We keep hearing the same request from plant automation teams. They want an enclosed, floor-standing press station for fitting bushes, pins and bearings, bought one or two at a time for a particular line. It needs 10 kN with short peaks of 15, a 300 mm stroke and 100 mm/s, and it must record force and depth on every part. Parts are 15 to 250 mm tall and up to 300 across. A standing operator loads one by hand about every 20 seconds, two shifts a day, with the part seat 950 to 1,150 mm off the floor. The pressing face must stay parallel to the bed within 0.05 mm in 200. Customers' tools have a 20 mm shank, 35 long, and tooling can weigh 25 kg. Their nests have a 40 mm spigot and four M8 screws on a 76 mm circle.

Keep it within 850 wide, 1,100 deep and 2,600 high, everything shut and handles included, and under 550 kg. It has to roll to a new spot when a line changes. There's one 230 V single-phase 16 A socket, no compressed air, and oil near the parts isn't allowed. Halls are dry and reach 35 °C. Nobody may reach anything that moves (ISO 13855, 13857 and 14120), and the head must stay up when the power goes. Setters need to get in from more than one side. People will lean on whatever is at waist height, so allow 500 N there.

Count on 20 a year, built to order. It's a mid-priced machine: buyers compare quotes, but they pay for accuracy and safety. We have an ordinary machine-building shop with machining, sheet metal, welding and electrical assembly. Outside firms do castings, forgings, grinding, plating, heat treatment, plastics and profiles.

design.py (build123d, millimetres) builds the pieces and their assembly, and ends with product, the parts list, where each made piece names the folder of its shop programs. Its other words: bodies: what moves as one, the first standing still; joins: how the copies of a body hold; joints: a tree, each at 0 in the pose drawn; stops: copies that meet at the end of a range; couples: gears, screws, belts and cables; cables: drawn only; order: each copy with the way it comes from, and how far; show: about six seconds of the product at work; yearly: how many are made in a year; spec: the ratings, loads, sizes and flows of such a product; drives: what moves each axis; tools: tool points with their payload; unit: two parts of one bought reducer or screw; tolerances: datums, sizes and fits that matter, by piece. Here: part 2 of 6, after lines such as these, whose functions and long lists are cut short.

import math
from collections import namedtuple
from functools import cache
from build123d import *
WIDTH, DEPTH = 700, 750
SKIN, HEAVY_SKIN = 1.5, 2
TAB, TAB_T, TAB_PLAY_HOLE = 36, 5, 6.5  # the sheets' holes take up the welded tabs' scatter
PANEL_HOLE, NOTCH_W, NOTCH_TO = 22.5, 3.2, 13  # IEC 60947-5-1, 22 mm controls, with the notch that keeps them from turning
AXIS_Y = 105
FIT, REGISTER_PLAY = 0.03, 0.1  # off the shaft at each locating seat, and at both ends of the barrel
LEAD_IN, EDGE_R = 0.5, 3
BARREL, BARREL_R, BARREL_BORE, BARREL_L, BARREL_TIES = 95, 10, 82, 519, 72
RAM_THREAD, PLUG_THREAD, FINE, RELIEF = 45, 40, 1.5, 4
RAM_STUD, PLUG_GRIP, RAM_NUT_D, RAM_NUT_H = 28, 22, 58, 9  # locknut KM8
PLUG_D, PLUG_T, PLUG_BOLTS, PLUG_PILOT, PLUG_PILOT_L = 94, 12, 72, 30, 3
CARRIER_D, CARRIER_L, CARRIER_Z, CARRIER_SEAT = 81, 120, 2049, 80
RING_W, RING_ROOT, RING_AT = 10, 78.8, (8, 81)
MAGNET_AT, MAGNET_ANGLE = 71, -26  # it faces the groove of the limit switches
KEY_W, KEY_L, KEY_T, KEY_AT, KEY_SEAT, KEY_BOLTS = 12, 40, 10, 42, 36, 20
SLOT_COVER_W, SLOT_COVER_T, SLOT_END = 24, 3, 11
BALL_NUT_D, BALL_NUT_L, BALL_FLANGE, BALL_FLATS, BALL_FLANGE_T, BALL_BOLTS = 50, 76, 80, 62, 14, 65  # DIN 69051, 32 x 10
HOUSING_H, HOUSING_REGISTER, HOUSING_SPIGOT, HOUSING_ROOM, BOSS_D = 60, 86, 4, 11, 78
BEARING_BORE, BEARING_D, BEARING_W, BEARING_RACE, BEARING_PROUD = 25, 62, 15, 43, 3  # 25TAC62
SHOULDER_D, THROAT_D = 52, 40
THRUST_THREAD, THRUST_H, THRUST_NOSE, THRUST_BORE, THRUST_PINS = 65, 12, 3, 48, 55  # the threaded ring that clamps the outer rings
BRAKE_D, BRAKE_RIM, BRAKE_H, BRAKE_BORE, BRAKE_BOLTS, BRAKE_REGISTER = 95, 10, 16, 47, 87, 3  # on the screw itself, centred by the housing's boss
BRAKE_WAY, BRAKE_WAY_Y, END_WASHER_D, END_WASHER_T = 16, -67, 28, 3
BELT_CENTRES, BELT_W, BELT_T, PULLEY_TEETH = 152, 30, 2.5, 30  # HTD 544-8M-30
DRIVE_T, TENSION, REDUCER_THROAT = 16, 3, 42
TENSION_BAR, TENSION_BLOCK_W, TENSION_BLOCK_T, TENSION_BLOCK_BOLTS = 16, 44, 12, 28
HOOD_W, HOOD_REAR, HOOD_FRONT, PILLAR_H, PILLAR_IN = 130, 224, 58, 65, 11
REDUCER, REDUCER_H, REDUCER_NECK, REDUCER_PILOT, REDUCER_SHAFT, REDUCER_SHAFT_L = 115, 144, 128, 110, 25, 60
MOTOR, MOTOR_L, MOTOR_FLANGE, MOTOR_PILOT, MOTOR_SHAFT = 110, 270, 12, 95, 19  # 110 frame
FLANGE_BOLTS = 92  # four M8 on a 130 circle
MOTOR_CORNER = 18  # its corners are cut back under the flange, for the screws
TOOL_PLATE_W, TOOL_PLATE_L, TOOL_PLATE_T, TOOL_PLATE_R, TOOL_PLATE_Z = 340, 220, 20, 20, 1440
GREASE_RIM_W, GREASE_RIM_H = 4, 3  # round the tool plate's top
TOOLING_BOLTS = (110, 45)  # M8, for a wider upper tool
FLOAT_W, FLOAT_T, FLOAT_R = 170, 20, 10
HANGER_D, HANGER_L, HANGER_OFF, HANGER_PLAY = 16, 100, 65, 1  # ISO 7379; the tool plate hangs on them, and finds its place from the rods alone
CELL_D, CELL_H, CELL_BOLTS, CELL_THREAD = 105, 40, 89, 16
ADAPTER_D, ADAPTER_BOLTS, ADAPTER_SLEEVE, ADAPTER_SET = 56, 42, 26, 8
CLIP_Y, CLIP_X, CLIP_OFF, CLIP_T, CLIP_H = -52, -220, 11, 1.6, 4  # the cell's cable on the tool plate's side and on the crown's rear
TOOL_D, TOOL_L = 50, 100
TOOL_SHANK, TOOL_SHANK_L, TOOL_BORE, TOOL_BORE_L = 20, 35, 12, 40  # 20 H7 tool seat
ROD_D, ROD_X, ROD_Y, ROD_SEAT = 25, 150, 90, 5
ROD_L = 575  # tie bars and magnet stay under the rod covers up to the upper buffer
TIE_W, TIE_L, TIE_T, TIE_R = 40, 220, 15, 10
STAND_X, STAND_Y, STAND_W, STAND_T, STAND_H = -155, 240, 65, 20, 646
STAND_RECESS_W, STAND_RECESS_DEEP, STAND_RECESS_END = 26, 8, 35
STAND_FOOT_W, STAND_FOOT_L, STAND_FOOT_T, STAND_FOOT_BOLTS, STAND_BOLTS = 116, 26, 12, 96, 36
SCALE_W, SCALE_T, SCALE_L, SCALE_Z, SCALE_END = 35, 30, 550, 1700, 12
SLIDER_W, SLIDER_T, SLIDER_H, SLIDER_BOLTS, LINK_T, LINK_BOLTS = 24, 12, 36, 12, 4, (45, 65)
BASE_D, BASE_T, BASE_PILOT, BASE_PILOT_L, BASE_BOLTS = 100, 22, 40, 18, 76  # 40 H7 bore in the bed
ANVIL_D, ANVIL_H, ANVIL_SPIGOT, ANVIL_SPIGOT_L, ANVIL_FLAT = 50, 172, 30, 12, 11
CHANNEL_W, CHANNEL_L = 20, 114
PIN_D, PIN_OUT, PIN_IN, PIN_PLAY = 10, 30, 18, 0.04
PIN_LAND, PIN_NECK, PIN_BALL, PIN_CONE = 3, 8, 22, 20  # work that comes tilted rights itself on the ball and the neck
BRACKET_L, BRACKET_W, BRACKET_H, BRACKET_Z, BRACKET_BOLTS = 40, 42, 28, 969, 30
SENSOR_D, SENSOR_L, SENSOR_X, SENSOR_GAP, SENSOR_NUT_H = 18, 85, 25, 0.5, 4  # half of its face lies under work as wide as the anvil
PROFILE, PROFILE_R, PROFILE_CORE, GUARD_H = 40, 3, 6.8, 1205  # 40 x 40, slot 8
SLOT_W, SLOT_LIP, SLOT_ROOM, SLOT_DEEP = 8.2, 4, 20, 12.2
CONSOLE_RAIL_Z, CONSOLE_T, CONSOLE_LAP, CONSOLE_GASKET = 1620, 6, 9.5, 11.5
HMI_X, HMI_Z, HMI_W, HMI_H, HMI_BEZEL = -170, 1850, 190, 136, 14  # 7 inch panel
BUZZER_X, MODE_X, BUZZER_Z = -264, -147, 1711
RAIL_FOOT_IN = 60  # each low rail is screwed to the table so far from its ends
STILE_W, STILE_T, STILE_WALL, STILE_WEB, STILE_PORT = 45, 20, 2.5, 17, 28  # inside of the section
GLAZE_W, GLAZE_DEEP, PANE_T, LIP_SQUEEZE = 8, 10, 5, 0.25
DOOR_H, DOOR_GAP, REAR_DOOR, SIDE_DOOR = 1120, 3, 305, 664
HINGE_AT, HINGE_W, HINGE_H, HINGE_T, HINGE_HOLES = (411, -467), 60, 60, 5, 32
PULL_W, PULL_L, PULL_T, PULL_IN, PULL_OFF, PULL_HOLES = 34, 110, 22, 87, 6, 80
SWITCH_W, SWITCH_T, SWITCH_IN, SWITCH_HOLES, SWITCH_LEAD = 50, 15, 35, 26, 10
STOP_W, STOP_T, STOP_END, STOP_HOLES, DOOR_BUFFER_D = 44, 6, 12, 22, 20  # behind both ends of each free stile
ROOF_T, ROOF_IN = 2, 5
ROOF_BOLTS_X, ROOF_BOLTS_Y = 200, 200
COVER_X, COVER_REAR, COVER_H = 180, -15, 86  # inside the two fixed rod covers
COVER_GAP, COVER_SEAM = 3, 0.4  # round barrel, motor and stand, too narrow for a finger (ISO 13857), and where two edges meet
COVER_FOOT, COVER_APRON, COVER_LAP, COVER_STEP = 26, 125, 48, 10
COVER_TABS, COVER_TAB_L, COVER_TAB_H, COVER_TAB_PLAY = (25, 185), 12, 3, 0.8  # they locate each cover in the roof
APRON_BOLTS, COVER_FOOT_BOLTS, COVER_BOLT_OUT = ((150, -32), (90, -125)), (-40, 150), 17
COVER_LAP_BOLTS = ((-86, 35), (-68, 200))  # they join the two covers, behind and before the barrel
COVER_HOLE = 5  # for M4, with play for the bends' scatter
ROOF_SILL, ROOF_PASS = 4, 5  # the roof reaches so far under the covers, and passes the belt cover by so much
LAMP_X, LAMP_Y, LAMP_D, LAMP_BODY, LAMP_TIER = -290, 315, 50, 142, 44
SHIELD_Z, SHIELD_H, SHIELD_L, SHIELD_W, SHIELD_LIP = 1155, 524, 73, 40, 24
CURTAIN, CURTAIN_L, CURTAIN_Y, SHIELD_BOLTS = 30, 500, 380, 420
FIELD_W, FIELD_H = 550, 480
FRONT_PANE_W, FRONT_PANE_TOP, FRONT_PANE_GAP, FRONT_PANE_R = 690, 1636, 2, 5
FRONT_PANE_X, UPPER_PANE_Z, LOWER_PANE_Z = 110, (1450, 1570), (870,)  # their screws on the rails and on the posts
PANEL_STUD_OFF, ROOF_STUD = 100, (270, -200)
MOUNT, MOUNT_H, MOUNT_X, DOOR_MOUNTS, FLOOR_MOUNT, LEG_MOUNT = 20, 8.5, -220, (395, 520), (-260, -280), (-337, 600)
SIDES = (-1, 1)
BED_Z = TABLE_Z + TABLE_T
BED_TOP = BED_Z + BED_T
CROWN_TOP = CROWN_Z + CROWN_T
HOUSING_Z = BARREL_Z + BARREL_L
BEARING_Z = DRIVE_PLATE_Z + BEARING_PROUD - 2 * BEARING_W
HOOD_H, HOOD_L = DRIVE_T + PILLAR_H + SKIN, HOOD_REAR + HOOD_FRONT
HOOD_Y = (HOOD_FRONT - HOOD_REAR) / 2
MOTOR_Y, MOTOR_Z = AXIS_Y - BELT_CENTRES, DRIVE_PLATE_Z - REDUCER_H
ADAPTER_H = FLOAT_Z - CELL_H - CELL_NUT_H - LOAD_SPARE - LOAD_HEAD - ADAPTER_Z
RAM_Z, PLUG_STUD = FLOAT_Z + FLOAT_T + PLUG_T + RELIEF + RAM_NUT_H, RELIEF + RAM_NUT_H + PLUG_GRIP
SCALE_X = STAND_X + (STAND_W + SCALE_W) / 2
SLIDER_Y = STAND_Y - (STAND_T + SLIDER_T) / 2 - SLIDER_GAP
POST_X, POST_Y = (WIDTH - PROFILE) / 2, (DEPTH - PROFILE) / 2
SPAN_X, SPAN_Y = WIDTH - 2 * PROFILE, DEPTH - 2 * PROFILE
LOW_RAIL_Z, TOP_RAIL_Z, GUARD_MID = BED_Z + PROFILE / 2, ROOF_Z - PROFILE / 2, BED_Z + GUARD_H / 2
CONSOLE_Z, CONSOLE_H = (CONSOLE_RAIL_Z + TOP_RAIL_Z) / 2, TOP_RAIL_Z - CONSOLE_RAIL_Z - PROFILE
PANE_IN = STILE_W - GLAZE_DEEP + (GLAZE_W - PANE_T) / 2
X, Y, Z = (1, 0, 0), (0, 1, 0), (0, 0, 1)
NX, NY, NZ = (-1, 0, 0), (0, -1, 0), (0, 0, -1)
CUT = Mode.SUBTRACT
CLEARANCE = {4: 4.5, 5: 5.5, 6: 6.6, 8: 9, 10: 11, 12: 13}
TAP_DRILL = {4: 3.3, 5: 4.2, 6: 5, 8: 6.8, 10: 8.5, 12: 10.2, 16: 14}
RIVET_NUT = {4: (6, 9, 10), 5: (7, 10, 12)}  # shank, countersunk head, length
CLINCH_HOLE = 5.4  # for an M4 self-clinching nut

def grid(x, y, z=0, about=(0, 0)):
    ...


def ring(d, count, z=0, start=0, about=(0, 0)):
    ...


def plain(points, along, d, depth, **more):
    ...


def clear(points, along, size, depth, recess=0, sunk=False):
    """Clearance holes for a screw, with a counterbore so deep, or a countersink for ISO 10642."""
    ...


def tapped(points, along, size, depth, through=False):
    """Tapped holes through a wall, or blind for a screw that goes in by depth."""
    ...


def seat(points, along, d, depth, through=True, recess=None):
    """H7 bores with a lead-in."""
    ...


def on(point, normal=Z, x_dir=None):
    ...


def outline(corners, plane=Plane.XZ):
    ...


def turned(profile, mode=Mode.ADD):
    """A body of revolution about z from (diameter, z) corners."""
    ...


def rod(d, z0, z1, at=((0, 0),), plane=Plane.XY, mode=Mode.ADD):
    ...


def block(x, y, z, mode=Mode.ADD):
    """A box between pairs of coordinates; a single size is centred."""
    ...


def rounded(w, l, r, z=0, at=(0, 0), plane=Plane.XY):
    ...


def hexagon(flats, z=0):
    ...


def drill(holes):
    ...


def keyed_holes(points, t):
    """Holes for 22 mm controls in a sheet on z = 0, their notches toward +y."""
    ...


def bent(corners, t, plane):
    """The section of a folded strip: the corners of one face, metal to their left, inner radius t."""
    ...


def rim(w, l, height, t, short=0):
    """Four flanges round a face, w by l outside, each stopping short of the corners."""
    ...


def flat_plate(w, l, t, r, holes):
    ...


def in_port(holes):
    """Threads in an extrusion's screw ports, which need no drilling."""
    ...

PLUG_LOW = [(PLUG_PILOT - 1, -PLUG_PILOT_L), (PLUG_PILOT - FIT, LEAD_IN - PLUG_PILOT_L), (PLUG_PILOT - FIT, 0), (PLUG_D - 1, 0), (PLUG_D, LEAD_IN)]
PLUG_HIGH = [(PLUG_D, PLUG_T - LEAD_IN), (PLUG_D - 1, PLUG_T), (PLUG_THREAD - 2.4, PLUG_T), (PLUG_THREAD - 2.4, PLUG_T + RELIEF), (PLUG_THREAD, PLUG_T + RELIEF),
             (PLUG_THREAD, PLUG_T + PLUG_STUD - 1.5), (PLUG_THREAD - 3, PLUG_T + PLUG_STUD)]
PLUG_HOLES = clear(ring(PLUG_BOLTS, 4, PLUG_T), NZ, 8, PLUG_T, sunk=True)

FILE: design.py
def make_ram_plug():  # turned in the ram until the hangers stand free, then locked
    with BuildPart() as plug:
        turned([(0, -PLUG_PILOT_L)] + PLUG_LOW + PLUG_HIGH + [(0, PLUG_T + PLUG_STUD)])
        drill(PLUG_HOLES)
    return plug.part


BALL_NUT_BOLTS = [p for k, p in enumerate(ring(BALL_BOLTS, 8)) if k % 4 != 2]
CARRIER_OUTSIDE = [(CARRIER_D - 2, 0), (CARRIER_D, 1), (CARRIER_D, CARRIER_L - 1), (CARRIER_D - 2, CARRIER_L)]
CARRIER_SOCKET = RAM_STUD + RELIEF
CARRIER_INSIDE = [(BALL_NUT_D + 1, CARRIER_L), (BALL_NUT_D, CARRIER_L - LEAD_IN), (BALL_NUT_D, CARRIER_L - CARRIER_SEAT), (RAM_THREAD - FINE, CARRIER_L - CARRIER_SEAT),
                  (RAM_THREAD - FINE, CARRIER_SOCKET), (RAM_THREAD, CARRIER_SOCKET), (RAM_THREAD, 0)]
CARRIER_HOLES = tapped([(x, y, CARRIER_L) for x, y, _ in BALL_NUT_BOLTS], NZ, 8, 16)
CARRIER_KEY_HOLES = tapped([(0, KEY_SEAT, KEY_AT + s * KEY_BOLTS / 2) for s in SIDES], NY, 4, 4.5)
MAGNET_WAY = ring(2, 1, start=MAGNET_ANGLE)[0]
CARRIER_MAGNET_HOLE = plain(ring(CARRIER_D, 1, MAGNET_AT, MAGNET_ANGLE), tuple(-v for v in MAGNET_WAY), 10.2, 3.5, through=False)


def make_nut_carrier():
    with BuildPart() as carrier:
        turned(CARRIER_OUTSIDE + CARRIER_INSIDE)
        for z in RING_AT:
            turned([(RING_ROOT, z), (CARRIER_D + 1, z), (CARRIER_D + 1, z + RING_W), (RING_ROOT, z + RING_W)], CUT)
        extrude(rounded(KEY_W + FIT, KEY_L + FIT, KEY_W, -KEY_SEAT, (0, KEY_AT), Plane.XZ), amount=-KEY_T, mode=CUT)
        drill(CARRIER_HOLES + CARRIER_KEY_HOLES + CARRIER_MAGNET_HOLE)
        for h in CARRIER_MAGNET_HOLE:  # the drill's point
            with Locations(on(Vector(h.at) + Vector(h.along) * (h.depth + 0.15 * h.d), h.along)):
                Cone(h.d / 2, 0, 0.3 * h.d, mode=CUT)
    return carrier.part


KEY_HOLES = clear([(s * KEY_BOLTS / 2, 0, KEY_T) for s in SIDES], NZ, 4, KEY_T, recess=4.5)


def make_guide_key():
    return flat_plate(KEY_L, KEY_W, KEY_T, KEY_W, KEY_HOLES)


BEARING_SEAT, BOSS_TOP = BEARING_Z - HOUSING_Z, HOUSING_H + DRIVE_T + BRAKE_REGISTER
BOSS_THREAD_END = BEARING_SEAT + 2 * BEARING_W + THRUST_NOSE - 1
HOUSING_LOW = [(HOUSING_REGISTER - 1, -HOUSING_SPIGOT), (HOUSING_REGISTER - REGISTER_PLAY, LEAD_IN - HOUSING_SPIGOT), (HOUSING_REGISTER - REGISTER_PLAY, 0)]
HOUSING_HIGH = [(BOSS_D - FIT, HOUSING_H), (BOSS_D - FIT, BOSS_TOP - 1), (BOSS_D - 2, BOSS_TOP)]
HOUSING_THREAD = [(THRUST_THREAD + 1, BOSS_TOP), (THRUST_THREAD, BOSS_TOP - LEAD_IN), (THRUST_THREAD, BOSS_THREAD_END), (THRUST_THREAD - FINE, BOSS_THREAD_END)]
HOUSING_SEAT = [(THRUST_THREAD - FINE, BOSS_THREAD_END - 3), (BEARING_D, BOSS_THREAD_END - 4), (BEARING_D, BEARING_SEAT), (SHOULDER_D, BEARING_SEAT),
                (SHOULDER_D, BEARING_SEAT - 3), (THROAT_D, BEARING_SEAT - 3)]
HOUSING_RECESS = [(THROAT_D, HOUSING_ROOM), (BARREL_BORE, HOUSING_ROOM), (BARREL_BORE, -HOUSING_SPIGOT)]  # the ball nut's flange rises into it
HOUSING_HOLES = clear(grid(BARREL_TIES / 2, BARREL_TIES / 2), Z, 10, HOUSING_H)


def make_bearing_housing():
    with BuildPart() as housing:
        extrude(rounded(BARREL, BARREL, BARREL_R), amount=HOUSING_H)
        turned([(0, -HOUSING_SPIGOT), *HOUSING_LOW, (0, 0)])
        turned([(0, HOUSING_H), *HOUSING_HIGH, (0, BOSS_TOP)])
        turned([(0, BOSS_TOP), *HOUSING_THREAD, *HOUSING_SEAT, *HOUSING_RECESS, (0, -HOUSING_SPIGOT)], CUT)
        drill(HOUSING_HOLES)
    return housing.part


THRUST_OUTSIDE = [(BEARING_D - 2, 0), (BEARING_D - 1, LEAD_IN), (BEARING_D - 1, THRUST_NOSE), (THRUST_THREAD - 2, THRUST_NOSE), (THRUST_THREAD, THRUST_NOSE + 1),
                  (THRUST_THREAD, THRUST_H - 1), (THRUST_THREAD - 2, THRUST_H)]
THRUST_PIN_HOLES = plain(ring(THRUST_PINS, 4, THRUST_H), NZ, 4, 6, through=False)  # for a pin spanner


def make_thrust_ring():  # it takes up whatever width the bearing pair has
    with BuildPart() as thrust:
        turned([(THRUST_BORE, 0), *THRUST_OUTSIDE, (THRUST_BORE, THRUST_H)])
        drill(THRUST_PIN_HOLES)
    return thrust.part


PILLARS = grid(HOOD_W / 2 - PILLAR_IN, HOOD_L / 2 - PILLAR_IN)
DRIVE_PLATE_W, DRIVE_PLATE_L = HOOD_W - 2 * SKIN - 1, HOOD_L - 2 * SKIN - 1
DRIVE_PLATE_TIES = clear(grid(BARREL_TIES / 2, BARREL_TIES / 2, DRIVE_T), NZ, 10, DRIVE_T, recess=10)
BRAKE_SCREWS = ring(BRAKE_BOLTS, 3, start=90)
REDUCER_SLOTS = grid(FLANGE_BOLTS / 2, FLANGE_BOLTS / 2, about=(0, -BELT_CENTRES))
TENSION_BAR_Y, TENSION_BLOCK_Y = -BELT_CENTRES - FLANGE_BOLTS / 2, HOOD_Y - (DRIVE_PLATE_L - TENSION_BLOCK_T) / 2
DRIVE_PLATE_HOLES = (DRIVE_PLATE_TIES + seat([(0, 0, 0)], Z, BOSS_D, DRIVE_T) + plain([(0, -BELT_CENTRES, 0)], Z, REDUCER_THROAT, DRIVE_T)
                     + tapped([(x, y + HOOD_Y, DRIVE_T) for x, y, _ in PILLARS], NZ, 4, 8)
                     + tapped([(s * TENSION_BLOCK_BOLTS / 2, TENSION_BLOCK_Y, DRIVE_T) for s in SIDES], NZ, 5, DRIVE_T, True)
                     + tapped([(x, y, DRIVE_T) for x, y, _ in BRAKE_SCREWS], NZ, 4, DRIVE_T, True) + plain([(0, BRAKE_WAY_Y, DRIVE_T)], NZ, BRAKE_WAY, DRIVE_T))
PILOT_SLOT_W, PILOT_SLOT_DEEP = REDUCER_PILOT + 0.1, 4.5


def make_drive_plate():
    with BuildPart() as plate:
        extrude(rounded(DRIVE_PLATE_W, DRIVE_PLATE_L, EDGE_R, at=(0, HOOD_Y)), amount=DRIVE_T)
        extrude(rounded(PILOT_SLOT_W, PILOT_SLOT_W + 2 * TENSION, PILOT_SLOT_W, at=(0, -BELT_CENTRES)), amount=PILOT_SLOT_DEEP, mode=CUT)
        with BuildSketch():  # the reducer slides in these to tension the belt
            with Locations(*REDUCER_SLOTS):
                SlotCenterToCenter(2 * TENSION, CLEARANCE[8], rotation=90)
        extrude(amount=DRIVE_T, mode=CUT)
        drill(DRIVE_PLATE_HOLES)
    return plate.part


# The draw screw pulls the bar, and with it the reducer, until the belt loads the shafts with 1,100 N; then the reducer's four screws are tightened.
TENSION_BAR_L = FLANGE_BOLTS + TENSION_BAR
TENSION_BAR_HOLES = clear([(s * FLANGE_BOLTS / 2, 0, TENSION_BAR) for s in SIDES], NZ, 8, TENSION_BAR)
DRAW_THREAD = tapped([(0, -TENSION_BAR / 2, TENSION_BAR / 2)], Y, 6, TENSION_BAR, True)
TENSION_BLOCK_HOLES = clear([(s * TENSION_BLOCK_BOLTS / 2, 0, TENSION_BAR) for s in SIDES], NZ, 5, TENSION_BAR)
DRAW_HOLE = clear([(0, -TENSION_BLOCK_T / 2, TENSION_BAR / 2)], Y, 6, TENSION_BLOCK_T, recess=6)


def make_tension_bar():
    return flat_plate(TENSION_BAR_L, TENSION_BAR, TENSION_BAR, TENSION_BAR / 2, TENSION_BAR_HOLES + DRAW_THREAD)


def make_tension_block():
    return flat_plate(TENSION_BLOCK_W, TENSION_BLOCK_T, TENSION_BAR, 2, TENSION_BLOCK_HOLES + DRAW_HOLE)


HOOD_HOLES = clear(PILLARS, Z, 4, SKIN)


def make_belt_cover():
    with BuildPart() as cover:
        block(HOOD_W - 4 * SKIN, HOOD_L - 4 * SKIN, (0, SKIN))
        rim(HOOD_W, HOOD_L, HOOD_H, SKIN)
        for s in SIDES:  # the sides lap over the ends and close the corners
            block((s * HOOD_W / 2, s * (HOOD_W / 2 - SKIN)), HOOD_L, (3 * SKIN, HOOD_H))
            block(HOOD_W - 2 * SKIN - 0.4, (s * HOOD_L / 2, s * (HOOD_L / 2 - SKIN)), (3 * SKIN, HOOD_H))
        drill(HOOD_HOLES)
    return cover.part


# ==== Head and guides
PLUG_THREADS = tapped(ring(PLUG_BOLTS, 4, FLOAT_T), NZ, 8, FLOAT_T, True)
HANGER_THREADS = tapped(grid(HANGER_OFF, HANGER_OFF, TOOL_PLATE_T), NZ, 12, TOOL_PLATE_T, True)
TOOLING_THREADS = tapped(grid(*TOOLING_BOLTS), Z, 8, 10)  # blind, so that no grease runs through
FLOAT_HOLES = (seat([(0, 0, FLOAT_T)], NZ, PLUG_PILOT, 4, False) + plain(grid(HANGER_OFF, HANGER_OFF, FLOAT_T), NZ, HANGER_D + HANGER_PLAY, FLOAT_T)
               + PLUG_THREADS + tapped(ring(CELL_BOLTS, 8, FLOAT_T, 22.5), NZ, 6, FLOAT_T, True))
ROD_FIXINGS = clear(grid(ROD_X, ROD_Y), Z, 10, TOOL_PLATE_T, sunk=True)
ADAPTER_FIXINGS = clear(ring(ADAPTER_BOLTS, 4, 0, 45), Z, 5, TOOL_PLATE_T, recess=6)
TOOL_PLATE_HOLES = (seat([(0, 0, TOOL_PLATE_T)], NZ, ADAPTER_SLEEVE, TOOL_PLATE_T) + seat(grid(ROD_X, ROD_Y, TOOL_PLATE_T), NZ, ROD_D, ROD_SEAT, False)
                    + HANGER_THREADS + TOOLING_THREADS + ROD_FIXINGS + ADAPTER_FIXINGS)
TOOL_PLATE_CLIP_HOLE = tapped([(-TOOL_PLATE_W / 2, CLIP_Y + CLIP_OFF, TOOL_PLATE_T / 2)], X, 4, 9)


def make_float_plate():
    return flat_plate(FLOAT_W, FLOAT_W, FLOAT_T, FLOAT_R, FLOAT_HOLES)


def make_tool_plate():  # its rim keeps the grease of ram and rods off the work
    with BuildPart() as plate:
        extrude(rounded(TOOL_PLATE_W, TOOL_PLATE_L, TOOL_PLATE_R), amount=TOOL_PLATE_T + GREASE_RIM_H)
        extrude(rounded(TOOL_PLATE_W - 2 * GREASE_RIM_W, TOOL_PLATE_L - 2 * GREASE_RIM_W, TOOL_PLATE_R - GREASE_RIM_W, TOOL_PLATE_T), amount=GREASE_RIM_H, mode=CUT)
        drill(TOOL_PLATE_HOLES + TOOL_PLATE_CLIP_HOLE)
    return plate.part


ADAPTER_SOCKET, SLEEVE_L = TOOL_SHANK_L - TOOL_PLATE_T + 1, TOOL_PLATE_T - 0.5
ADAPTER_LOW = [(ADAPTER_SLEEVE - 1, -SLEEVE_L), (ADAPTER_SLEEVE - FIT, LEAD_IN - SLEEVE_L), (ADAPTER_SLEEVE - FIT, 0), (ADAPTER_D - 1, 0), (ADAPTER_D, LEAD_IN)]
ADAPTER_HIGH = [(ADAPTER_D, ADAPTER_H - 1), (ADAPTER_D - 2, ADAPTER_H)]
ADAPTER_INSIDE = [(TOOL_SHANK, ADAPTER_SOCKET), (TOOL_SHANK, LEAD_IN - SLEEVE_L), (TOOL_SHANK + 1, -SLEEVE_L)]
ADAPTER_HOLES = tapped(ring(ADAPTER_BOLTS, 4, 0, 45), Z, 5, 11) + tapped([(0, -ADAPTER_D / 2, ADAPTER_SET)], Y, 6, (ADAPTER_D - TOOL_SHANK) / 2, True)


def make_cell_adapter():  # its sleeve is the tool's whole seat, and the load button bears on its hard top
    with BuildPart() as adapter:
        turned(ADAPTER_LOW + ADAPTER_HIGH + [(0, ADAPTER_H), (0, ADAPTER_SOCKET)] + ADAPTER_INSIDE)
        drill(ADAPTER_HOLES)
    return adapter.part


TOOL_NECK, TOOL_NECK_AT = TOOL_SHANK - 3, TOOL_PLATE_T + ADAPTER_SET
TOOL_BODY = [(TOOL_D - 2, -TOOL_L), (TOOL_D, 1 - TOOL_L), (TOOL_D, -1), (TOOL_D - 2, 0)]
TOOL_TOP = [(TOOL_SHANK - FIT, 0), (TOOL_SHANK - FIT, TOOL_NECK_AT - 3.5), (TOOL_NECK, TOOL_NECK_AT - 3.5), (TOOL_NECK, TOOL_NECK_AT + 3.5), (TOOL_SHANK - FIT, TOOL_NECK_AT + 3.5),
            (TOOL_SHANK - FIT, TOOL_SHANK_L - 1), (TOOL_SHANK - 2, TOOL_SHANK_L)]


def make_press_tool():
    with BuildPart() as tool:
        turned([(0, TOOL_BORE_L - TOOL_L), (TOOL_BORE, TOOL_BORE_L - TOOL_L), (TOOL_BORE, -TOOL_L)] + TOOL_BODY + TOOL_TOP + [(0, TOOL_SHANK_L)])
    return tool.part


ROD_HOLES = tapped([(0, 0, 0)], Z, 10, 20) + tapped([(0, 0, ROD_L)], NZ, 10, 20)
ROD_OUTSIDE = [(ROD_D - 2, 0), (ROD_D, 1), (ROD_D, ROD_L - 1), (ROD_D - 2, ROD_L)]


def make_guide_rod():
    with BuildPart() as guide:
        turned([(0, 0)] + ROD_OUTSIDE + [(0, ROD_L)])
        drill(ROD_HOLES)
    return guide.part


TIE_FIXINGS = clear([(s * ROD_Y, 0, TIE_T) for s in SIDES], NZ, 10, TIE_T)
TIE_HOLES = TIE_FIXINGS + seat([(s * ROD_Y, 0, 0) for s in SIDES], Z, ROD_D, ROD_SEAT, False) + tapped([(x, 0, TIE_T) for x in LINK_BOLTS], NZ, 5, TIE_T, True)


def make_tie_bar():
    return flat_plate(TIE_L, TIE_W, TIE_T, TIE_R, TIE_HOLES)


# The stand lies along its x, which points up in the machine; +y faces the transducer.
SCALE_BOLTS = [SCALE_END, SCALE_L - SCALE_END]
STAND_Z, STAND_RECESS_L = CROWN_TOP + STAND_FOOT_T, STAND_H - 2 * STAND_RECESS_END
STAND_HOLES = (tapped([(0, s * STAND_BOLTS / 2, STAND_T / 2) for s in SIDES], X, 8, 18)
               + tapped([(SCALE_Z - STAND_Z + x, STAND_W / 2, STAND_T / 2) for x in SCALE_BOLTS], NY, 5, 10))
STAND_FOOT_FIXINGS = clear([(s * STAND_FOOT_BOLTS / 2, 0, STAND_FOOT_T) for s in SIDES], NZ, 8, STAND_FOOT_T)
STAND_FOOT_TIES = clear([(s * STAND_BOLTS / 2, 0, 0) for s in SIDES], Z, 8, STAND_FOOT_T, sunk=True)


def make_scale_stand():
    with BuildPart() as stand:
        block((0, STAND_H), STAND_W, (0, STAND_T))
        extrude(rounded(STAND_RECESS_L, STAND_RECESS_W, STAND_RECESS_W, at=(STAND_H / 2, 0)), amount=STAND_RECESS_DEEP, mode=CUT)
        drill(STAND_HOLES)
    return stand.part


def make_stand_foot():
    return flat_plate(STAND_FOOT_W, STAND_FOOT_L, STAND_FOOT_T, EDGE_R, STAND_FOOT_FIXINGS + STAND_FOOT_TIES)


LINK_X, LINK_Y = SCALE_X + ROD_X, SLIDER_Y - AXIS_Y
LINK_FIXINGS = clear([(0, y, LINK_T) for y in LINK_BOLTS], NZ, 5, LINK_T)
SLIDER_THREADS = tapped([(s * SLIDER_BOLTS / 2, 0, 0) for s in SIDES], Z, 4, 8)
LINK_SLIDER_HOLES = clear([(LINK_X + h.at[0], LINK_Y, 0) for h in SLIDER_THREADS], Z, 4, LINK_T)


def make_scale_link():  # of aluminium, as it carries the magnet
    low, high, tip = LINK_BOLTS[0] - 10, LINK_BOLTS[1] + 10, LINK_Y + SLIDER_T / 2 - 0.5
    with BuildPart() as link:
        with BuildSketch() as blank:
            Polygon((-12, low), (LINK_X + 12, low), (LINK_X + 12, tip), (LINK_X - 12, tip), (LINK_X - 12, high), (-12, high), align=None)
            fillet(blank.vertices(), 3)
        extrude(amount=LINK_T)
        drill(LINK_FIXINGS + LINK_SLIDER_HOLES)
    return link.part


# ==== Fixture
BASE_LOW = [(BASE_PILOT - 2, -BASE_PILOT_L), (BASE_PILOT - FIT, 1 - BASE_PILOT_L), (BASE_PILOT - FIT, 0), (BASE_D - 2, 0), (BASE_D, 1)]
BASE_HIGH = [(BASE_D, BASE_T - 1), (BASE_D - 2, BASE_T)]
BASE_SEAT = [(ANVIL_SPIGOT + 1, BASE_T), (ANVIL_SPIGOT, BASE_T - LEAD_IN), (ANVIL_SPIGOT, BASE_T - ANVIL_SPIGOT_L - 1), (CLEARANCE[12], BASE_T - ANVIL_SPIGOT_L - 1)]
BASE_FIXINGS = clear(ring(BASE_BOLTS, 4, BASE_T, 45), NZ, 8, BASE_T, recess=9)


def make_fixture_base():
    with BuildPart() as base:
        turned(BASE_LOW + BASE_HIGH + BASE_SEAT + [(CLEARANCE[12], -BASE_PILOT_L)])
        drill(BASE_FIXINGS)
    return base.part


ANVIL_Z = BED_TOP + BASE_T
ANVIL_LOW = [(ANVIL_SPIGOT - 2, -ANVIL_SPIGOT_L), (ANVIL_SPIGOT - FIT, 1 - ANVIL_SPIGOT_L), (ANVIL_SPIGOT - FIT, 0), (ANVIL_D - 1, 0), (ANVIL_D, LEAD_IN)]
ANVIL_HIGH = [(ANVIL_D, ANVIL_H - 1), (ANVIL_D - 2, ANVIL_H)]
ANVIL_TIE_HOLE = tapped([(0, 0, -ANVIL_SPIGOT_L)], Z, 12, 22)
ANVIL_PIN_HOLE = seat([(0, 0, ANVIL_H)], NZ, PIN_D, PIN_IN, False)
ANVIL_FLAT_Z, ANVIL_FLAT_L = BRACKET_Z - ANVIL_Z - 0.2, BRACKET_H + SENSOR_NUT_H + 4
CHANNEL_X = SENSOR_X - CHANNEL_W / 2
ANVIL_BRACKET_HOLES = tapped([(ANVIL_FLAT, s * BRACKET_BOLTS / 2, BRACKET_Z - ANVIL_Z + BRACKET_H / 2) for s in SIDES], NX, 5, 10)


def make_anvil():
    with BuildPart() as anvil:
        turned([(0, -ANVIL_SPIGOT_L)] + ANVIL_LOW + ANVIL_HIGH + [(0, ANVIL_H)])
        block((ANVIL_FLAT, ANVIL_D), ANVIL_D, (ANVIL_FLAT_Z, ANVIL_FLAT_Z + ANVIL_FLAT_L), CUT)
        extrude(rounded(CHANNEL_W, 2 * CHANNEL_L, CHANNEL_W, CHANNEL_X, (0, ANVIL_H), Plane.YZ), amount=ANVIL_D, mode=CUT)  # for the sensor
        drill(ANVIL_TIE_HOLE + ANVIL_PIN_HOLE + ANVIL_BRACKET_HOLES)
    return anvil.part


PIN_FIT, PIN_SLOPE = PIN_D - PIN_PLAY, 2 * math.tan(math.radians(PIN_CONE))
BAND_D, BAND_H = PIN_FIT * math.cos(math.radians(PIN_CONE)), PIN_FIT / 2 * math.sin(math.radians(PIN_CONE))  # where the cones touch the ball
PIN_SHANK = [(PIN_D - 1, -PIN_IN), (PIN_FIT, 1.5 - PIN_IN)]
PIN_WAIST = [(PIN_FIT, PIN_LAND), (PIN_NECK, PIN_LAND + (PIN_FIT - PIN_NECK) / PIN_SLOPE), (PIN_NECK, PIN_BALL - BAND_H - (BAND_D - PIN_NECK) / PIN_SLOPE),
             (BAND_D, PIN_BALL - BAND_H)]
PIN_TIP = [(BAND_D, PIN_BALL + BAND_H), (BAND_D - PIN_SLOPE * (PIN_OUT - PIN_BALL - BAND_H), PIN_OUT)]


def make_locating_pin():
    with BuildPart() as pin:
        with BuildSketch(Plane.XZ):
            with BuildLine():
                Polyline([(d / 2, z) for d, z in [*PIN_TIP, (0, PIN_OUT), (0, -PIN_IN), *PIN_SHANK, *PIN_WAIST]])
                ThreePointArc((BAND_D / 2, PIN_BALL - BAND_H), (PIN_FIT / 2, PIN_BALL), (BAND_D / 2, PIN_BALL + BAND_H))
            make_face()
        revolve(axis=Axis.Z)
    return pin.part


BRACKET_FIXINGS = clear([(BRACKET_L, s * BRACKET_BOLTS / 2, BRACKET_H / 2) for s in SIDES], NX, 5, BRACKET_L)
BRACKET_SENSOR_HOLE = plain([(SENSOR_X - ANVIL_FLAT, 0, BRACKET_H)], NZ, SENSOR_D - 1, BRACKET_H, tap=SENSOR_D, thread=BRACKET_H)  # M18 x 1


def make_sensor_bracket():
    with BuildPart() as bracket:
        block((0, BRACKET_L), BRACKET_W, (0, BRACKET_H))
        drill(BRACKET_FIXINGS + BRACKET_SENSOR_HOLE)
    return bracket.part


# ==== Guard
def profile_section():
    face, lip, floor = PROFILE / 2, PROFILE / 2 - SLOT_LIP, PROFILE / 2 - SLOT_DEEP
    half = [(face + 1, SLOT_W / 2), (lip, SLOT_W / 2), (lip, SLOT_ROOM / 2), (SLOT_ROOM / 2 + 2, SLOT_ROOM / 2), (floor, floor - 2)]
    with BuildSketch() as section:
        RectangleRounded(PROFILE, PROFILE, PROFILE_R)
        Circle(PROFILE_CORE / 2, mode=CUT)
        with PolarLocations(0, 4):
            Polygon(*half, *[(x, -y) for x, y in reversed(half)], align=None, mode=CUT)
        with GridLocations(30, 30, 2, 2):
            RectangleRounded(6, 6, 1, mode=CUT)
    return section.sketch


def extrusion(section, length, holes):
    with BuildPart() as bar:
        extrude(section, amount=length / 2, both=True)
        drill(holes)
    return bar.part


def key_holes(z, ways):
    """Holes in the slot floors, through which a key reaches a rail's screw."""
    floor = PROFILE / 2 - SLOT_DEEP
    return [h for x, y, _ in ways for h in plain([(-x * floor, -y * floor, z - GUARD_MID)], (x, y, 0), 6, 2 * floor)]


def end_threads(length, size, grip, at=(0, 0)):
    return in_port(tapped([(*at, -length / 2)], Z, size, grip) + tapped([(*at, length / 2)], NZ, size, grip))


def rail_feet(length):
    """A screw's head passes the upper slot's lips and bears on its floor."""
    return clear([(PROFILE / 2, 0, s * (length / 2 - RAIL_FOOT_IN)) for s in SIDES], NX, 6, PROFILE - SLOT_DEEP, recess=SLOT_DEEP)


REAR_POST_HOLES = key_holes(LOW_RAIL_Z, (X, Y)) + key_holes(TOP_RAIL_Z, (X, Y))

FRONT_POST_HOLES = REAR_POST_HOLES + key_holes(CONSOLE_RAIL_Z, (X,))
CROSS_RAIL_HOLES, SIDE_RAIL_HOLES = end_threads(SPAN_X, 8, 16), end_threads(SPAN_Y, 8, 16)


def make_rear_post():
    return extrusion(profile_section(), GUARD_H, REAR_POST_HOLES)


def make_front_post():
    return extrusion(profile_section(), GUARD_H, FRONT_POST_HOLES)


def make_cross_rail():
    return extrusion(profile_section(), SPAN_X, CROSS_RAIL_HOLES)


def make_side_rail():
    return extrusion(profile_section(), SPAN_Y, SIDE_RAIL_HOLES)


def make_low_cross_rail():
    return extrusion(profile_section(), SPAN_X, CROSS_RAIL_HOLES + rail_feet(SPAN_X))


def make_low_side_rail():
    return extrusion(profile_section(), SPAN_Y, SIDE_RAIL_HOLES + rail_feet(SPAN_Y))


# A door's x runs from its hinge to its free edge, y inward, z along the hinge; turned over, it hangs on the other hand.
WEB_W = 10


def stile_section():
    wall, floor = STILE_WALL, STILE_W - GLAZE_DEEP
    with BuildSketch() as section:
        with Locations((STILE_W / 2, STILE_T / 2)):
            RectangleRounded(STILE_W, STILE_T, 0.5)
        with Locations((STILE_W, STILE_T / 2)):
            Rectangle(2 * GLAZE_DEEP, GLAZE_W, mode=CUT)
        for x0, x1 in ((wall, STILE_WEB - WEB_W / 2), (STILE_WEB + WEB_W / 2, floor - wall)):
            with Locations(((x0 + x1) / 2, STILE_T / 2)):
                RectangleRounded(x1 - x0, STILE_T - 2 * wall, 0.5, mode=CUT)
        with Locations((STILE_PORT, STILE_T / 2)):
            Rectangle(floor - STILE_WEB - wall, 9)
            Circle(TAP_DRILL[6] / 2, mode=CUT)
    return section.sketch


CORNER_SEAT = STILE_WEB - WEB_W / 2
CORNER_HOLES = clear([(0, STILE_T / 2, s * (DOOR_H / 2 - STILE_PORT)) for s in SIDES], X, 6, STILE_W - GLAZE_DEEP, recess=CORNER_SEAT)
HINGE_STILE_HOLES = CORNER_HOLES + tapped([(STILE_WEB, 0, z + s * HINGE_HOLES / 2) for z in HINGE_AT for s in SIDES], Y, 5, 11)


def door_rail_holes(width):
    length = width - 2 * STILE_W
    catch = [(STILE_WEB, STILE_T, k * (length / 2 - SWITCH_IN) + s * SWITCH_HOLES / 2) for k in SIDES for s in SIDES]
    return end_threads(length, 6, 17, (STILE_PORT, STILE_T / 2)) + tapped(catch, NY, 5, 10)


def make_hinge_stile():
    return extrusion(stile_section(), DOOR_H, HINGE_STILE_HOLES)


def make_free_stile():
    return extrusion(stile_section(), DOOR_H, CORNER_HOLES)


def make_rear_door_rail():
    return extrusion(stile_section(), REAR_DOOR - 2 * STILE_W, door_rail_holes(REAR_DOOR))


def make_side_door_rail():
    return extrusion(stile_section(), SIDE_DOOR - 2 * STILE_W, door_rail_holes(SIDE_DOOR))


def pane_holes(width):
    return clear([(width / 2 - PULL_IN, s * PULL_HOLES / 2, PANE_T) for s in SIDES], NZ, 5, PANE_T)


PANE_R = 4


def make_rear_pane():
    return flat_plate(REAR_DOOR - 2 * PANE_IN, DOOR_H - 2 * PANE_IN, PANE_T, PANE_R, pane_holes(REAR_DOOR))


def make_side_pane():
    return flat_plate(SIDE_DOOR - 2 * PANE_IN, DOOR_H - 2 * PANE_IN, PANE_T, PANE_R, pane_holes(SIDE_DOOR))


# A fixed pane's y runs away from the curtain's field; its tongue lies between the two curtains.
def from_field(z):
    return abs(z - SHIELD_Z) - FIELD_H / 2


def front_pane_holes(rail_z, post_zs):
    """Two on the rail, then those on the posts; the play lets the pane swell."""
    rows = [(FRONT_PANE_X, rail_z)] + [(POST_X, z) for z in post_zs]
    return plain([(s * x, from_field(z), PANE_T) for x, z in rows for s in SIDES], NZ, TAB_PLAY_HOLE, PANE_T)


UPPER_PANE_HOLES, LOWER_PANE_HOLES = front_pane_holes(CONSOLE_RAIL_Z, UPPER_PANE_Z), front_pane_holes(LOW_RAIL_Z, LOWER_PANE_Z)


def front_pane(far_z, holes):
    height, tongue = from_field(far_z), (SHIELD_H - FIELD_H) / 2 + FRONT_PANE_GAP
    with BuildPart() as pane:
        with BuildSketch() as blank:
            with Locations((0, height / 2)):
                Rectangle(FIELD_W, height)
            with Locations((0, (height + tongue) / 2)):
                Rectangle(FRONT_PANE_W, height - tongue)
            fillet(blank.vertices(), FRONT_PANE_R)
        extrude(amount=PANE_T)
        drill(holes)
    return pane.part


def make_upper_pane():
    return front_pane(FRONT_PANE_TOP, UPPER_PANE_HOLES)


def make_lower_pane():
    return front_pane(BED_Z + FRONT_PANE_GAP, LOWER_PANE_HOLES)


# A stop's z = 0 lies on its rail's inner face, +z inward, and it reaches along -y behind the door.
DOOR_REACH, DOOR_DEPTH = TOP_RAIL_Z - (GUARD_MID + DOOR_H / 2 - STILE_WEB), PROFILE - STILE_T
STOP_L, STOP_MID = DOOR_REACH + 2 * STOP_END, (0, -DOOR_REACH / 2)
STOP_FIXINGS = clear([(s * STOP_HOLES / 2, 0, STOP_T) for s in SIDES], NZ, 5, STOP_T, sunk=True)
STOP_THREAD = tapped([(0, -DOOR_REACH, 0)], Z, 6, STOP_T, True)


def make_door_stop():
    with BuildPart() as stop:
        extrude(rounded(STOP_W, STOP_L, EDGE_R, at=STOP_MID), amount=STOP_T)
        drill(STOP_FIXINGS + STOP_THREAD)
    return stop.part


ROOF_STUD_HOLE = plain([(*ROOF_STUD, ROOF_T)], NZ, 5, ROOF_T)
ROOF_HOLES = clear(grid(ROOF_BOLTS_X, POST_Y, ROOF_T) + grid(POST_X, ROOF_BOLTS_Y, ROOF_T), NZ, 5, ROOF_T)

# Roof and rod covers close in on stand, scale, barrel and motor up to these lines; the motor keeps its way for tensioning the belt.
STAND_FACE = STAND_Y - STAND_T / 2
BY_STAND_X, BY_STAND_Y = ([mid + s * (size / 2 + COVER_GAP) for s in SIDES] for mid, size in ((STAND_X, STAND_W), (STAND_Y, STAND_T)))
BY_SCALE_X, BY_SCALE_Y = [SCALE_X + s * (SCALE_W / 2 + COVER_GAP) for s in SIDES], STAND_FACE + SCALE_T + COVER_GAP
BY_BARREL_X = BARREL / 2 + COVER_GAP
BY_BARREL_Y = (AXIS_Y - BY_BARREL_X, AXIS_Y + BY_BARREL_X + SLOT_COVER_T)
BY_MOTOR_X, BY_MOTOR_Y = MOTOR / 2 + COVER_GAP, [MOTOR_Y + s * (MOTOR / 2 + TENSION + 1) for s in SIDES]
BY_CORNER_X, BY_CORNER_Y = BY_MOTOR_X - MOTOR_CORNER, BY_MOTOR_Y[0] + MOTOR_CORNER
SILL_X, SILL_Y = COVER_X - ROOF_SILL, COVER_REAR + ROOF_SILL
PASS_X, PASS_Y = HOOD_W / 2 + ROOF_PASS, AXIS_Y - HOOD_REAR - ROOF_PASS
ROOF_OPENING = [(PASS_X, PASS_Y), (PASS_X, SILL_Y), (SILL_X, SILL_Y), (SILL_X, BY_STAND_Y[0]), (BY_SCALE_X[1], BY_STAND_Y[0]), (BY_SCALE_X[1], BY_SCALE_Y),
                (BY_SCALE_X[0], BY_SCALE_Y), (BY_SCALE_X[0], BY_STAND_Y[1]), (BY_STAND_X[0], BY_STAND_Y[1]), (BY_STAND_X[0], BY_STAND_Y[0]),
                (-SILL_X, BY_STAND_Y[0]), (-SILL_X, SILL_Y), (-PASS_X, SILL_Y), (-PASS_X, PASS_Y)]
RIGHT_BOLTS = [*APRON_BOLTS, *[(x, STAND_FACE + COVER_BOLT_OUT) for x in COVER_FOOT_BOLTS]]
LEFT_BOLTS = [(-x, y) for x, y in APRON_BOLTS]
ROOF_NUT_HOLES = plain([(x, y, ROOF_T) for x, y in RIGHT_BOLTS + LEFT_BOLTS], NZ, CLINCH_HOLE, ROOF_T)


def softened(corners):
    with BuildSketch() as drawn:
        Polygon(*corners, align=None)
        fillet(drawn.vertices(), EDGE_R)
    return drawn.sketch


def make_roof():
    with BuildPart() as roof:
        extrude(rounded(WIDTH - 2 * ROOF_IN, DEPTH - 2 * ROOF_IN, 3), amount=ROOF_T)
        extrude(softened(ROOF_OPENING), amount=ROOF_T, mode=CUT)
        with Locations(*[(s * (COVER_X + ROOF_T / 2), y, 0) for s in SIDES for y in COVER_TABS]):
            Box(ROOF_T + COVER_TAB_PLAY, COVER_TAB_L + COVER_TAB_PLAY, 3 * ROOF_T, mode=CUT)
        drill(ROOF_HOLES + ROOF_STUD_HOLE + ROOF_NUT_HOLES + plain([(LAMP_X, LAMP_Y, 0)], Z, PANEL_HOLE, ROOF_T))
    return roof.part


# The rod covers are a fixed guard (ISO 14120) over tie bars, rod ends and magnet. A cover's z = 0 is the underside of its top.
# The left one laps over the right one, and its tongue fills the stand's recess; their aprons close the roof round the motor.
LEFT_COVER_H, COVER_EDGE = COVER_H + ROOF_T, COVER_X - 2 * ROOF_T
APRON_Y, FOOT_Y, LAP_X, STEP_Y = COVER_REAR - COVER_APRON, STAND_FACE + COVER_FOOT, -BY_BARREL_X - COVER_LAP, BY_MOTOR_Y[1] + COVER_STEP
TONGUE_X, TONGUE_Y = [STAND_X + s * (STAND_RECESS_W / 2 - COVER_GAP) for s in SIDES], BY_STAND_Y[0] + STAND_RECESS_DEEP
RIGHT_PLAN = [(COVER_EDGE, APRON_Y), (COVER_EDGE, FOOT_Y), (BY_SCALE_X[1], FOOT_Y), (BY_SCALE_X[1], BY_BARREL_Y[1]), (BY_BARREL_X, BY_BARREL_Y[1]),
              (BY_BARREL_X, BY_BARREL_Y[0]), (LAP_X, BY_BARREL_Y[0]), (LAP_X, BY_MOTOR_Y[1]), (BY_MOTOR_X, BY_MOTOR_Y[1]), (BY_MOTOR_X, BY_CORNER_Y),
              (BY_CORNER_X, BY_CORNER_Y), (BY_CORNER_X, BY_MOTOR_Y[0]), (1 - BY_CORNER_X, BY_MOTOR_Y[0]), (1 - BY_CORNER_X, APRON_Y)]
LEFT_PLAN = [(-BY_CORNER_X, APRON_Y), (-BY_CORNER_X, BY_CORNER_Y), (-BY_MOTOR_X, BY_CORNER_Y), (-BY_MOTOR_X, STEP_Y), (-BY_BARREL_X, STEP_Y),
             (-BY_BARREL_X, BY_STAND_Y[0]), (TONGUE_X[1], BY_STAND_Y[0]), (TONGUE_X[1], TONGUE_Y), (TONGUE_X[0], TONGUE_Y), (TONGUE_X[0], BY_STAND_Y[0]),
             (-COVER_EDGE, BY_STAND_Y[0]), (-COVER_EDGE, APRON_Y)]
RIGHT_COVER_FIXINGS = plain([(x, y, ROOF_T - COVER_H) for x, y in RIGHT_BOLTS], NZ, COVER_HOLE, ROOF_T)
LEFT_COVER_FIXINGS = plain([(x, y, ROOF_T - LEFT_COVER_H) for x, y in LEFT_BOLTS] + [(x, y, ROOF_T) for x, y in COVER_LAP_BOLTS], NZ, COVER_HOLE, ROOF_T)
LAP_NUT_HOLES = plain([(x, y, ROOF_T) for x, y in COVER_LAP_BOLTS], NZ, CLINCH_HOLE, ROOF_T)


def rod_cover(side, height, front, walls, end, plan, holes):
    """front: the section from the top on; walls: where each cross wall begins; end: how far forward the side wall reaches."""
    t, x = ROOF_T, side * COVER_X
    with BuildPart() as cover:
        extrude(bent([(APRON_Y, -height), (COVER_REAR, -height), (COVER_REAR, 0), *front], t, Plane.YZ), amount=COVER_X, both=True)
        extrude(softened(plan), amount=2 * height, both=True, mode=Mode.INTERSECT)
        fold = COVER_REAR + 2 * t
        extrude(bent([(side * COVER_EDGE, 0), (x, 0), (x, -height)][::side], t, Plane.XZ.offset(-fold)), amount=end - 3 * t - fold, dir=Y)
        block((x, x + side * t), (COVER_REAR - t, end), (-height, -2 * t))  # the side laps over the cross walls and closes the corners
        for y in walls:
            block((side * COVER_EDGE, x - side * COVER_SEAM), (y, y + t), (3 * t - height, -2 * t))
        for y in COVER_TABS:
            extrude(rounded(COVER_TAB_L, 2 * COVER_TAB_H, 1, x + side * t / 2, (y, -height), Plane.YZ), amount=t / 2, both=True)
        drill(holes)
    return cover.part


def make_right_rod_cover():
    front = [(STAND_FACE, 0), (STAND_FACE, -COVER_H), (FOOT_Y, -COVER_H)]
    return rod_cover(1, COVER_H, front, (COVER_REAR - ROOF_T, STAND_FACE), STAND_FACE + ROOF_T, RIGHT_PLAN, RIGHT_COVER_FIXINGS + LAP_NUT_HOLES)


def make_left_rod_cover():  # stand and scale are its front wall
    return rod_cover(-1, LEFT_COVER_H, [(TONGUE_Y, 0)], (COVER_REAR - ROOF_T,), BY_STAND_Y[0], LEFT_PLAN, LEFT_COVER_FIXINGS)


# The console's z = 0 faces the operator, and its +z the press.
HMI_BOLTS = grid(HMI_W / 2 + HMI_BEZEL / 2, HMI_H / 2 + HMI_BEZEL / 2)
CONSOLE_HOLES = clear([(HMI_X + x, HMI_Z - CONSOLE_Z + y, CONSOLE_T) for x, y, _ in HMI_BOLTS], NZ, 4, CONSOLE_T)


def make_console():
    with BuildPart() as console:
        extrude(rounded(SPAN_X + 2 * CONSOLE_LAP, CONSOLE_H + 2 * CONSOLE_LAP, 3), amount=CONSOLE_T)
        extrude(rounded(HMI_W + 1, HMI_H + 1, 6, at=(HMI_X, HMI_Z - CONSOLE_Z)), amount=CONSOLE_T, mode=CUT)
        drill(CONSOLE_HOLES + plain([(BUZZER_X, BUZZER_Z - CONSOLE_Z, 0)], Z, PANEL_HOLE, CONSOLE_T))
        keyed_holes([(MODE_X, BUZZER_Z - CONSOLE_Z)], CONSOLE_T)
    return console.part


SHIELD_FIXINGS = clear([(PROFILE / 2, s * SHIELD_BOLTS / 2, HEAVY_SKIN) for s in SIDES], NZ, 5, HEAVY_SKIN)
CURTAIN_FIXINGS = clear([(CURTAIN_Y - SPAN_Y / 2, s * SHIELD_BOLTS / 2, 0) for s in SIDES], Z, 4, HEAVY_SKIN)


def make_curtain_shield():
    with BuildPart() as shield:
        extrude(bent([(0, SHIELD_W), (0, 0), (SHIELD_L, 0), (SHIELD_L, -SHIELD_LIP)], HEAVY_SKIN, Plane.XZ), amount=SHIELD_H / 2, both=True)
        drill(SHIELD_FIXINGS + CURTAIN_FIXINGS)
    return shield.part


# ==== Bought: fasteners
@cache
def make_cap_screw(d, length):
    head = {4: 7, 5: 8.5, 6: 10, 8: 13, 10: 16, 12: 18}[d]
    with BuildPart() as screw:
        turned([(0, -length), (d - 1, -length), (d, 0.5 - length), (d, 0), (head, 0), (head, 0.9 * d), (head - 0.2 * d, d), (0, d)])
        extrude(hexagon(0.8 * d, d), amount=-d / 2, mode=CUT)
    return screw.part


@cache
def make_button_screw(d, length):
    head, high = {4: 7.6, 5: 9.5, 6: 10.5, 8: 14}[d], 0.55 * d
    with BuildPart() as screw:
        turned([(0, -length), (d - 1, -length), (d, 0.5 - length), (d, 0), (head, 0), (head, 0.15 * high), (0.88 * head, 0.4 * high), (0.42 * head, high), (0, high)])
        extrude(hexagon(0.6 * d, high), amount=-0.6 * high, mode=CUT)
    return screw.part


@cache
def make_flat_screw(d, length):
    with BuildPart() as screw:
        turned([(0, -length), (d - 1, -length), (d, 0.5 - length), (d, -0.62 * d), (2.24 * d, 0), (0, 0)])
        extrude(hexagon(0.6 * d), amount=-0.4 * d, mode=CUT)
    return screw.part


@cache
def make_set_screw(d, length):
    with BuildPart() as screw:
        turned([(0, -length), (d - 1.2, -length), (d, 0.6 - length), (d, 0), (0, 0)])
        extrude(hexagon(d / 2), amount=-d / 2, mode=CUT)
    return screw.part


@cache
def make_ring(bore, outside, height):
    with BuildPart() as hoop:
        turned([(bore, 0), (outside, 0), (outside, height), (bore, height)])
    return hoop.part


@cache
def make_pin(d, length):
    with BuildPart() as pin:
        rod(d, 0, length)
    return pin.part


@cache
def make_nut(d, flats, height):
    with BuildPart() as nut:
        extrude(hexagon(flats), amount=height)
        edge = 0.05 * flats
        turned([(d, 0), (flats, 0), (1.17 * flats, edge), (1.17 * flats, height - edge), (flats, height), (d, height)], Mode.INTERSECT)
    return nut.part


@cache
def make_nylon_insert_nut():
    with BuildPart() as nut:
        extrude(hexagon(7), amount=3.2)
        turned([(0, 3.2), (6.6, 3.2), (5.6, 5), (0, 5)])
        rod(4, 0, 5, mode=CUT)
    return nut.part


@cache
def make_clinch_nut():
    with BuildPart() as nut:
        turned([(4, -0.9), (CLINCH_HOLE, -0.9), (CLINCH_HOLE, 0), (7.9, 0), (7.9, 2), (4, 2)])
    return nut.part


RIVET_SLEEVE = 4


@cache
def make_rivet_nut(d):  # the bulge that setting raises behind the wall is left out
    shank, head, length = RIVET_NUT[d]
    with BuildPart() as nut:
        turned([(d, -length), (shank, -length), (shank, (shank - head) / 2), (head, 0), (d + 0.5, 0), (d + 0.5, -RIVET_SLEEVE), (d, -RIVET_SLEEVE)])
    return nut.part


T_NUT_H = 10


@cache
def make_t_nut():
    half = [(SLOT_W / 2 - 0.15, -0.8), (SLOT_W / 2 - 0.15, -SLOT_LIP), (SLOT_ROOM / 2 - 0.5, -SLOT_LIP), (SLOT_ROOM / 2 - 0.5, -8), (SLOT_ROOM / 2 - 2.5, -T_NUT_H)]
    with BuildPart() as nut:
        extrude(outline(half + [(-y, z) for y, z in reversed(half)], Plane.YZ), amount=8, both=True)
        rod(5, -T_NUT_H, 0, mode=CUT)
    return nut.part


HANGER_THREAD_L = 18


def make_hanger():
    with BuildPart() as screw:
        turned([(0, -HANGER_THREAD_L), (11, -HANGER_THREAD_L), (12, 0.5 - HANGER_THREAD_L), (12, 0), (HANGER_D - 0.05, 0), (HANGER_D - 0.05, HANGER_L),
                (24, HANGER_L), (24, HANGER_L + 11), (0, HANGER_L + 11)])
        extrude(hexagon(8, HANGER_L + 11), amount=-6, mode=CUT)
    return screw.part


def make_pillar():
    with BuildPart() as pillar:
        extrude(hexagon(8), amount=PILLAR_H)
        rod(4, -8, 0)
        rod(4, PILLAR_H - 10, PILLAR_H, mode=CUT)
    return pillar.part


def make_grommet(d, length):
    tight = d + 0.5
    with BuildPart() as grommet:
        turned([(d - 4, 2), (d + 6, 2), (d + 6, 0), (tight, 0), (tight, -length), (d - 4, -length)])
    return grommet.part


LUG_T, TOOTHED_T = 0.8, 0.6


def make_earth_lug():
    with BuildPart() as lug:
        rod(9, 0, LUG_T)
        block((4, 10), 4, (0, LUG_T))
        block((9, 17), 5, (0, 5))
        rod(5.3, 0, LUG_T, mode=CUT)
    return lug.part


def make_tie_mount():
    with BuildPart() as mount:
        extrude(rounded(MOUNT, MOUNT, 2), amount=2.5)
        rod(14, -3, 3, [(0, MOUNT_H)], Plane.YZ)
        rod(10, -3, 3, [(0, MOUNT_H)], Plane.YZ, CUT)
    return mount.part


CLIP_FIXING = clear([(0, 0, CLIP_T)], NZ, 4, CLIP_T)


def make_cable_clip():
    with BuildPart() as clip:
        block((-5, CLIP_OFF), 10, (0, CLIP_T))
        rod(2 * CLIP_H, -5, 5, [(CLIP_OFF, CLIP_H)], Plane.XZ)
        rod(4.2, -5, 5, [(CLIP_OFF, CLIP_H)], Plane.XZ, CUT)
        drill(CLIP_FIXING)
    return clip.part
